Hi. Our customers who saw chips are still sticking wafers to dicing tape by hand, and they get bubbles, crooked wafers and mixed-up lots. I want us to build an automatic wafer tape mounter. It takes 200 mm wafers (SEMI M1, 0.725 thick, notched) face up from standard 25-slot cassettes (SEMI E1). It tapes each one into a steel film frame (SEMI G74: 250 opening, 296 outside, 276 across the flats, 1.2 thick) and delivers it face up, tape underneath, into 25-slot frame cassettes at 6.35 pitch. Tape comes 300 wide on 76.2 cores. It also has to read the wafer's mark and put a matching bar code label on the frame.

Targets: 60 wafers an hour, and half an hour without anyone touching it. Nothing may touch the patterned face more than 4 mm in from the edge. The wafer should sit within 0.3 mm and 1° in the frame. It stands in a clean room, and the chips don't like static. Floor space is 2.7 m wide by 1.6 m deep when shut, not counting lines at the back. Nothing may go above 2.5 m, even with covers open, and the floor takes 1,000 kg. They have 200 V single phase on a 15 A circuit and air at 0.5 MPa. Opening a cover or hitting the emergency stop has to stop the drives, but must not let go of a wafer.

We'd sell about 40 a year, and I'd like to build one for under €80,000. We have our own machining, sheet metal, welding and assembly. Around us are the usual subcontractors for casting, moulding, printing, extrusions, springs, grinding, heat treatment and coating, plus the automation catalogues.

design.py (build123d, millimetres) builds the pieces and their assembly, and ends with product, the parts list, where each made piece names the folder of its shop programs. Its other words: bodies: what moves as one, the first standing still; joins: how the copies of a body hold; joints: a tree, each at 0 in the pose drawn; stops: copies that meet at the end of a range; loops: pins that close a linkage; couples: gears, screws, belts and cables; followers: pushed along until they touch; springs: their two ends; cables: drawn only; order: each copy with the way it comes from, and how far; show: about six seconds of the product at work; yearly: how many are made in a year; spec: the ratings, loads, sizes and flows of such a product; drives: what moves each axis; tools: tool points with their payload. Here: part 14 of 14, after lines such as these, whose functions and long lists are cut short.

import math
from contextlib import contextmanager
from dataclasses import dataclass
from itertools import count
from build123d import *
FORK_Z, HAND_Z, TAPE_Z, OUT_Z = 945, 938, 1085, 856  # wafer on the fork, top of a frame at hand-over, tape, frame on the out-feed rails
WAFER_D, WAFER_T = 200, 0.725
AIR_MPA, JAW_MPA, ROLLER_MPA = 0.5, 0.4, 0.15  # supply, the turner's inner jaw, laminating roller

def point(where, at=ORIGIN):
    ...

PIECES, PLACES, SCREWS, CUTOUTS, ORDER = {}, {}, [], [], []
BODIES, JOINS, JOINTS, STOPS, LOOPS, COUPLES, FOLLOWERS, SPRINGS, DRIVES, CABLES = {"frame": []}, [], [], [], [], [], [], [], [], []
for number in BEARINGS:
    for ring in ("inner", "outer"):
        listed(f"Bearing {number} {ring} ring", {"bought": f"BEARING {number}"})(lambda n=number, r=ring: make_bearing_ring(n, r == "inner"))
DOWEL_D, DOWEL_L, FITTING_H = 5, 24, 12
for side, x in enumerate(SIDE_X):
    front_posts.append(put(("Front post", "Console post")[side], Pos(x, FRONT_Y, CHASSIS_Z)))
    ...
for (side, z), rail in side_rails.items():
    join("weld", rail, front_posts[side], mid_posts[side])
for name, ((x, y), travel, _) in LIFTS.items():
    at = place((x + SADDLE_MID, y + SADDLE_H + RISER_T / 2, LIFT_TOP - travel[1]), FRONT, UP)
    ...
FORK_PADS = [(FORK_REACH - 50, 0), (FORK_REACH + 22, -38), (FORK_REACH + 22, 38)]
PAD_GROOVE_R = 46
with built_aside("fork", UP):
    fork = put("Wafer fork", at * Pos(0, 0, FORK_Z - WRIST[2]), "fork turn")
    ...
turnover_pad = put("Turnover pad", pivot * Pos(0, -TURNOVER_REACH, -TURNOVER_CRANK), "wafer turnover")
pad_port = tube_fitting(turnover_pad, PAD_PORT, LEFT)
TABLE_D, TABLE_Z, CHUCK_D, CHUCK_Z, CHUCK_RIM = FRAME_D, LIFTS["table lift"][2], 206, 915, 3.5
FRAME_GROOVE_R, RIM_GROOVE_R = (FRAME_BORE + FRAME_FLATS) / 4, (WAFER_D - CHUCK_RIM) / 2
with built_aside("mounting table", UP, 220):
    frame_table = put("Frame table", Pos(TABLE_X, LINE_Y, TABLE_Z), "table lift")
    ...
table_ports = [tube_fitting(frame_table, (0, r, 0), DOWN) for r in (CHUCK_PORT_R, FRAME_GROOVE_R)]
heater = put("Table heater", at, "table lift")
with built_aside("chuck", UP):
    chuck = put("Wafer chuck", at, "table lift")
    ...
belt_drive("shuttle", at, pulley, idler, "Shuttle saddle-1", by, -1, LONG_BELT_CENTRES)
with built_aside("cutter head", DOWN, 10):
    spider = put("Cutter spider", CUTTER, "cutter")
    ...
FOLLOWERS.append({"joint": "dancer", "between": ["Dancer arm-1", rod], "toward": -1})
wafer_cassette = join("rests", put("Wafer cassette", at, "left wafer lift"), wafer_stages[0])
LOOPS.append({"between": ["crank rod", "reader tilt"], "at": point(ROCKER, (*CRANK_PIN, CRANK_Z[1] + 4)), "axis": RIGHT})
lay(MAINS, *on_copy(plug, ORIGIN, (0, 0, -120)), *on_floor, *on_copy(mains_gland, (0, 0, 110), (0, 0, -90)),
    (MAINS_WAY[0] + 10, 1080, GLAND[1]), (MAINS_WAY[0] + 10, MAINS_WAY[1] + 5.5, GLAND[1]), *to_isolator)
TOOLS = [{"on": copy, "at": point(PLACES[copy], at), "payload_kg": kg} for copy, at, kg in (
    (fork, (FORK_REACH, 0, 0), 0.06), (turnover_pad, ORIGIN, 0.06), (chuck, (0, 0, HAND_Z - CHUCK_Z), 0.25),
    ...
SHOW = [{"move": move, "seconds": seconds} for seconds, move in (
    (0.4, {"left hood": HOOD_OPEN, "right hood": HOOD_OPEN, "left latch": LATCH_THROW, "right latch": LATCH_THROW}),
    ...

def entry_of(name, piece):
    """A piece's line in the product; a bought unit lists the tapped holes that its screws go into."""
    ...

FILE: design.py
product = {
    "name": "Automatic wafer tape mounter",
    "yearly": 40,
    "pieces": {name: entry_of(name, piece) for name, piece in PIECES.items() if piece.places},
    "bodies": BODIES,
    "joins": JOINS,
    "joints": JOINTS,
    "stops": STOPS,
    "loops": LOOPS,
    "couples": COUPLES,
    "followers": FOLLOWERS,
    "springs": SPRINGS,
    "drives": DRIVES,
    "tools": TOOLS,
    # Mains 200 V 15 A, one phase: plug, left gland, isolator, earth-leakage breaker, circuit protectors; then the 24 V 20 A supply (3 A), the table heater through
    # two poles of the contactor, its controller, thermostat and thermal fuse (1.5 A), and monitor and label printer (2 A).
    # Earth: terminals, gear plate, both doors, service panel, reader cabinet.
    # 24 V for drives, through the contactor that the safety relay holds: two motor controllers for the steppers of the six lifts, fork, turnover, aligner, pusher, laminator and peeler
    # (2 A each, five at a time; the lifts' brakes close without current) and the gear motors of cutter, waste winder, shuttle and labeller (30 W each), valve island.
    # 24 V for control (3 A): controller, ejectors, and by terminal strip and harness display, keys, counters, fan, work lamp, the ioniser's relays, ionising bar, readers and sensors;
    # mimic board and tower by multicore.
    # Safety relay: two stop buttons and ten interlocks (hoods, base doors, tape door, stocker lid, printer door, reader window), in two channels; the green button resets it.
    # It drops the contactor and the dump valve, which vents the cylinders and so closes the rod locks of cutter and turner.
    # Air 0.5 MPa, 300 Nl/min: filter regulator on the back, right gland, dump valve; from the valve island two tubes to each cylinder and vane actuator, beside its
    # sensors' lead (laminating roller, centring wheel and inner jaw through regulator plates), and one through a regulator plate, restrictor and filter to the chuck's cushion.
    # Ahead of the dump valve, so that a stop drops no work: the turner's jaws, and the nine ejectors, with a tube each to fork, aligner, pad, chuck, frame table,
    # three hands and label pad, and one to its vacuum switch.
    "cables": CABLES,
    "order": ORDER,
    "show": SHOW,
    "spec": {
        "size": [2430, 1380, 2113],
        "grams": 850_000,
        "volts": 200, "watts": 2000, "wafer": WAFER_D, "bar": 10 * AIR_MPA,
        "hot": {heater: 60},
        "flows": [{"of": "vacuum", "bar": -0.8, "in": point(PLACES[copy], pad), "out": point(PLACES[port], (0, 0, FITTING_H - 2)), "bore": 1} for copy, pad, port in (
            (fork, (*FORK_PADS[1], -0.6), fork_port), (turnover_pad, (0, PAD_GROOVE_R, -2), pad_port),
            (chuck, (RIM_GROOVE_R, 0, HAND_Z - CHUCK_Z - 3), table_ports[0]), (frame_table, (0, FRAME_GROOVE_R, HAND_Z - TABLE_Z - 4), table_ports[1]))],
        "mates": [[chuck, "wafer chuck 200"], [wafer_cassette, "wafer slots 200"], ["Film frame-2", "film frame 200"], ["Cassette side-1", "frame slots 200"]],
    },
}
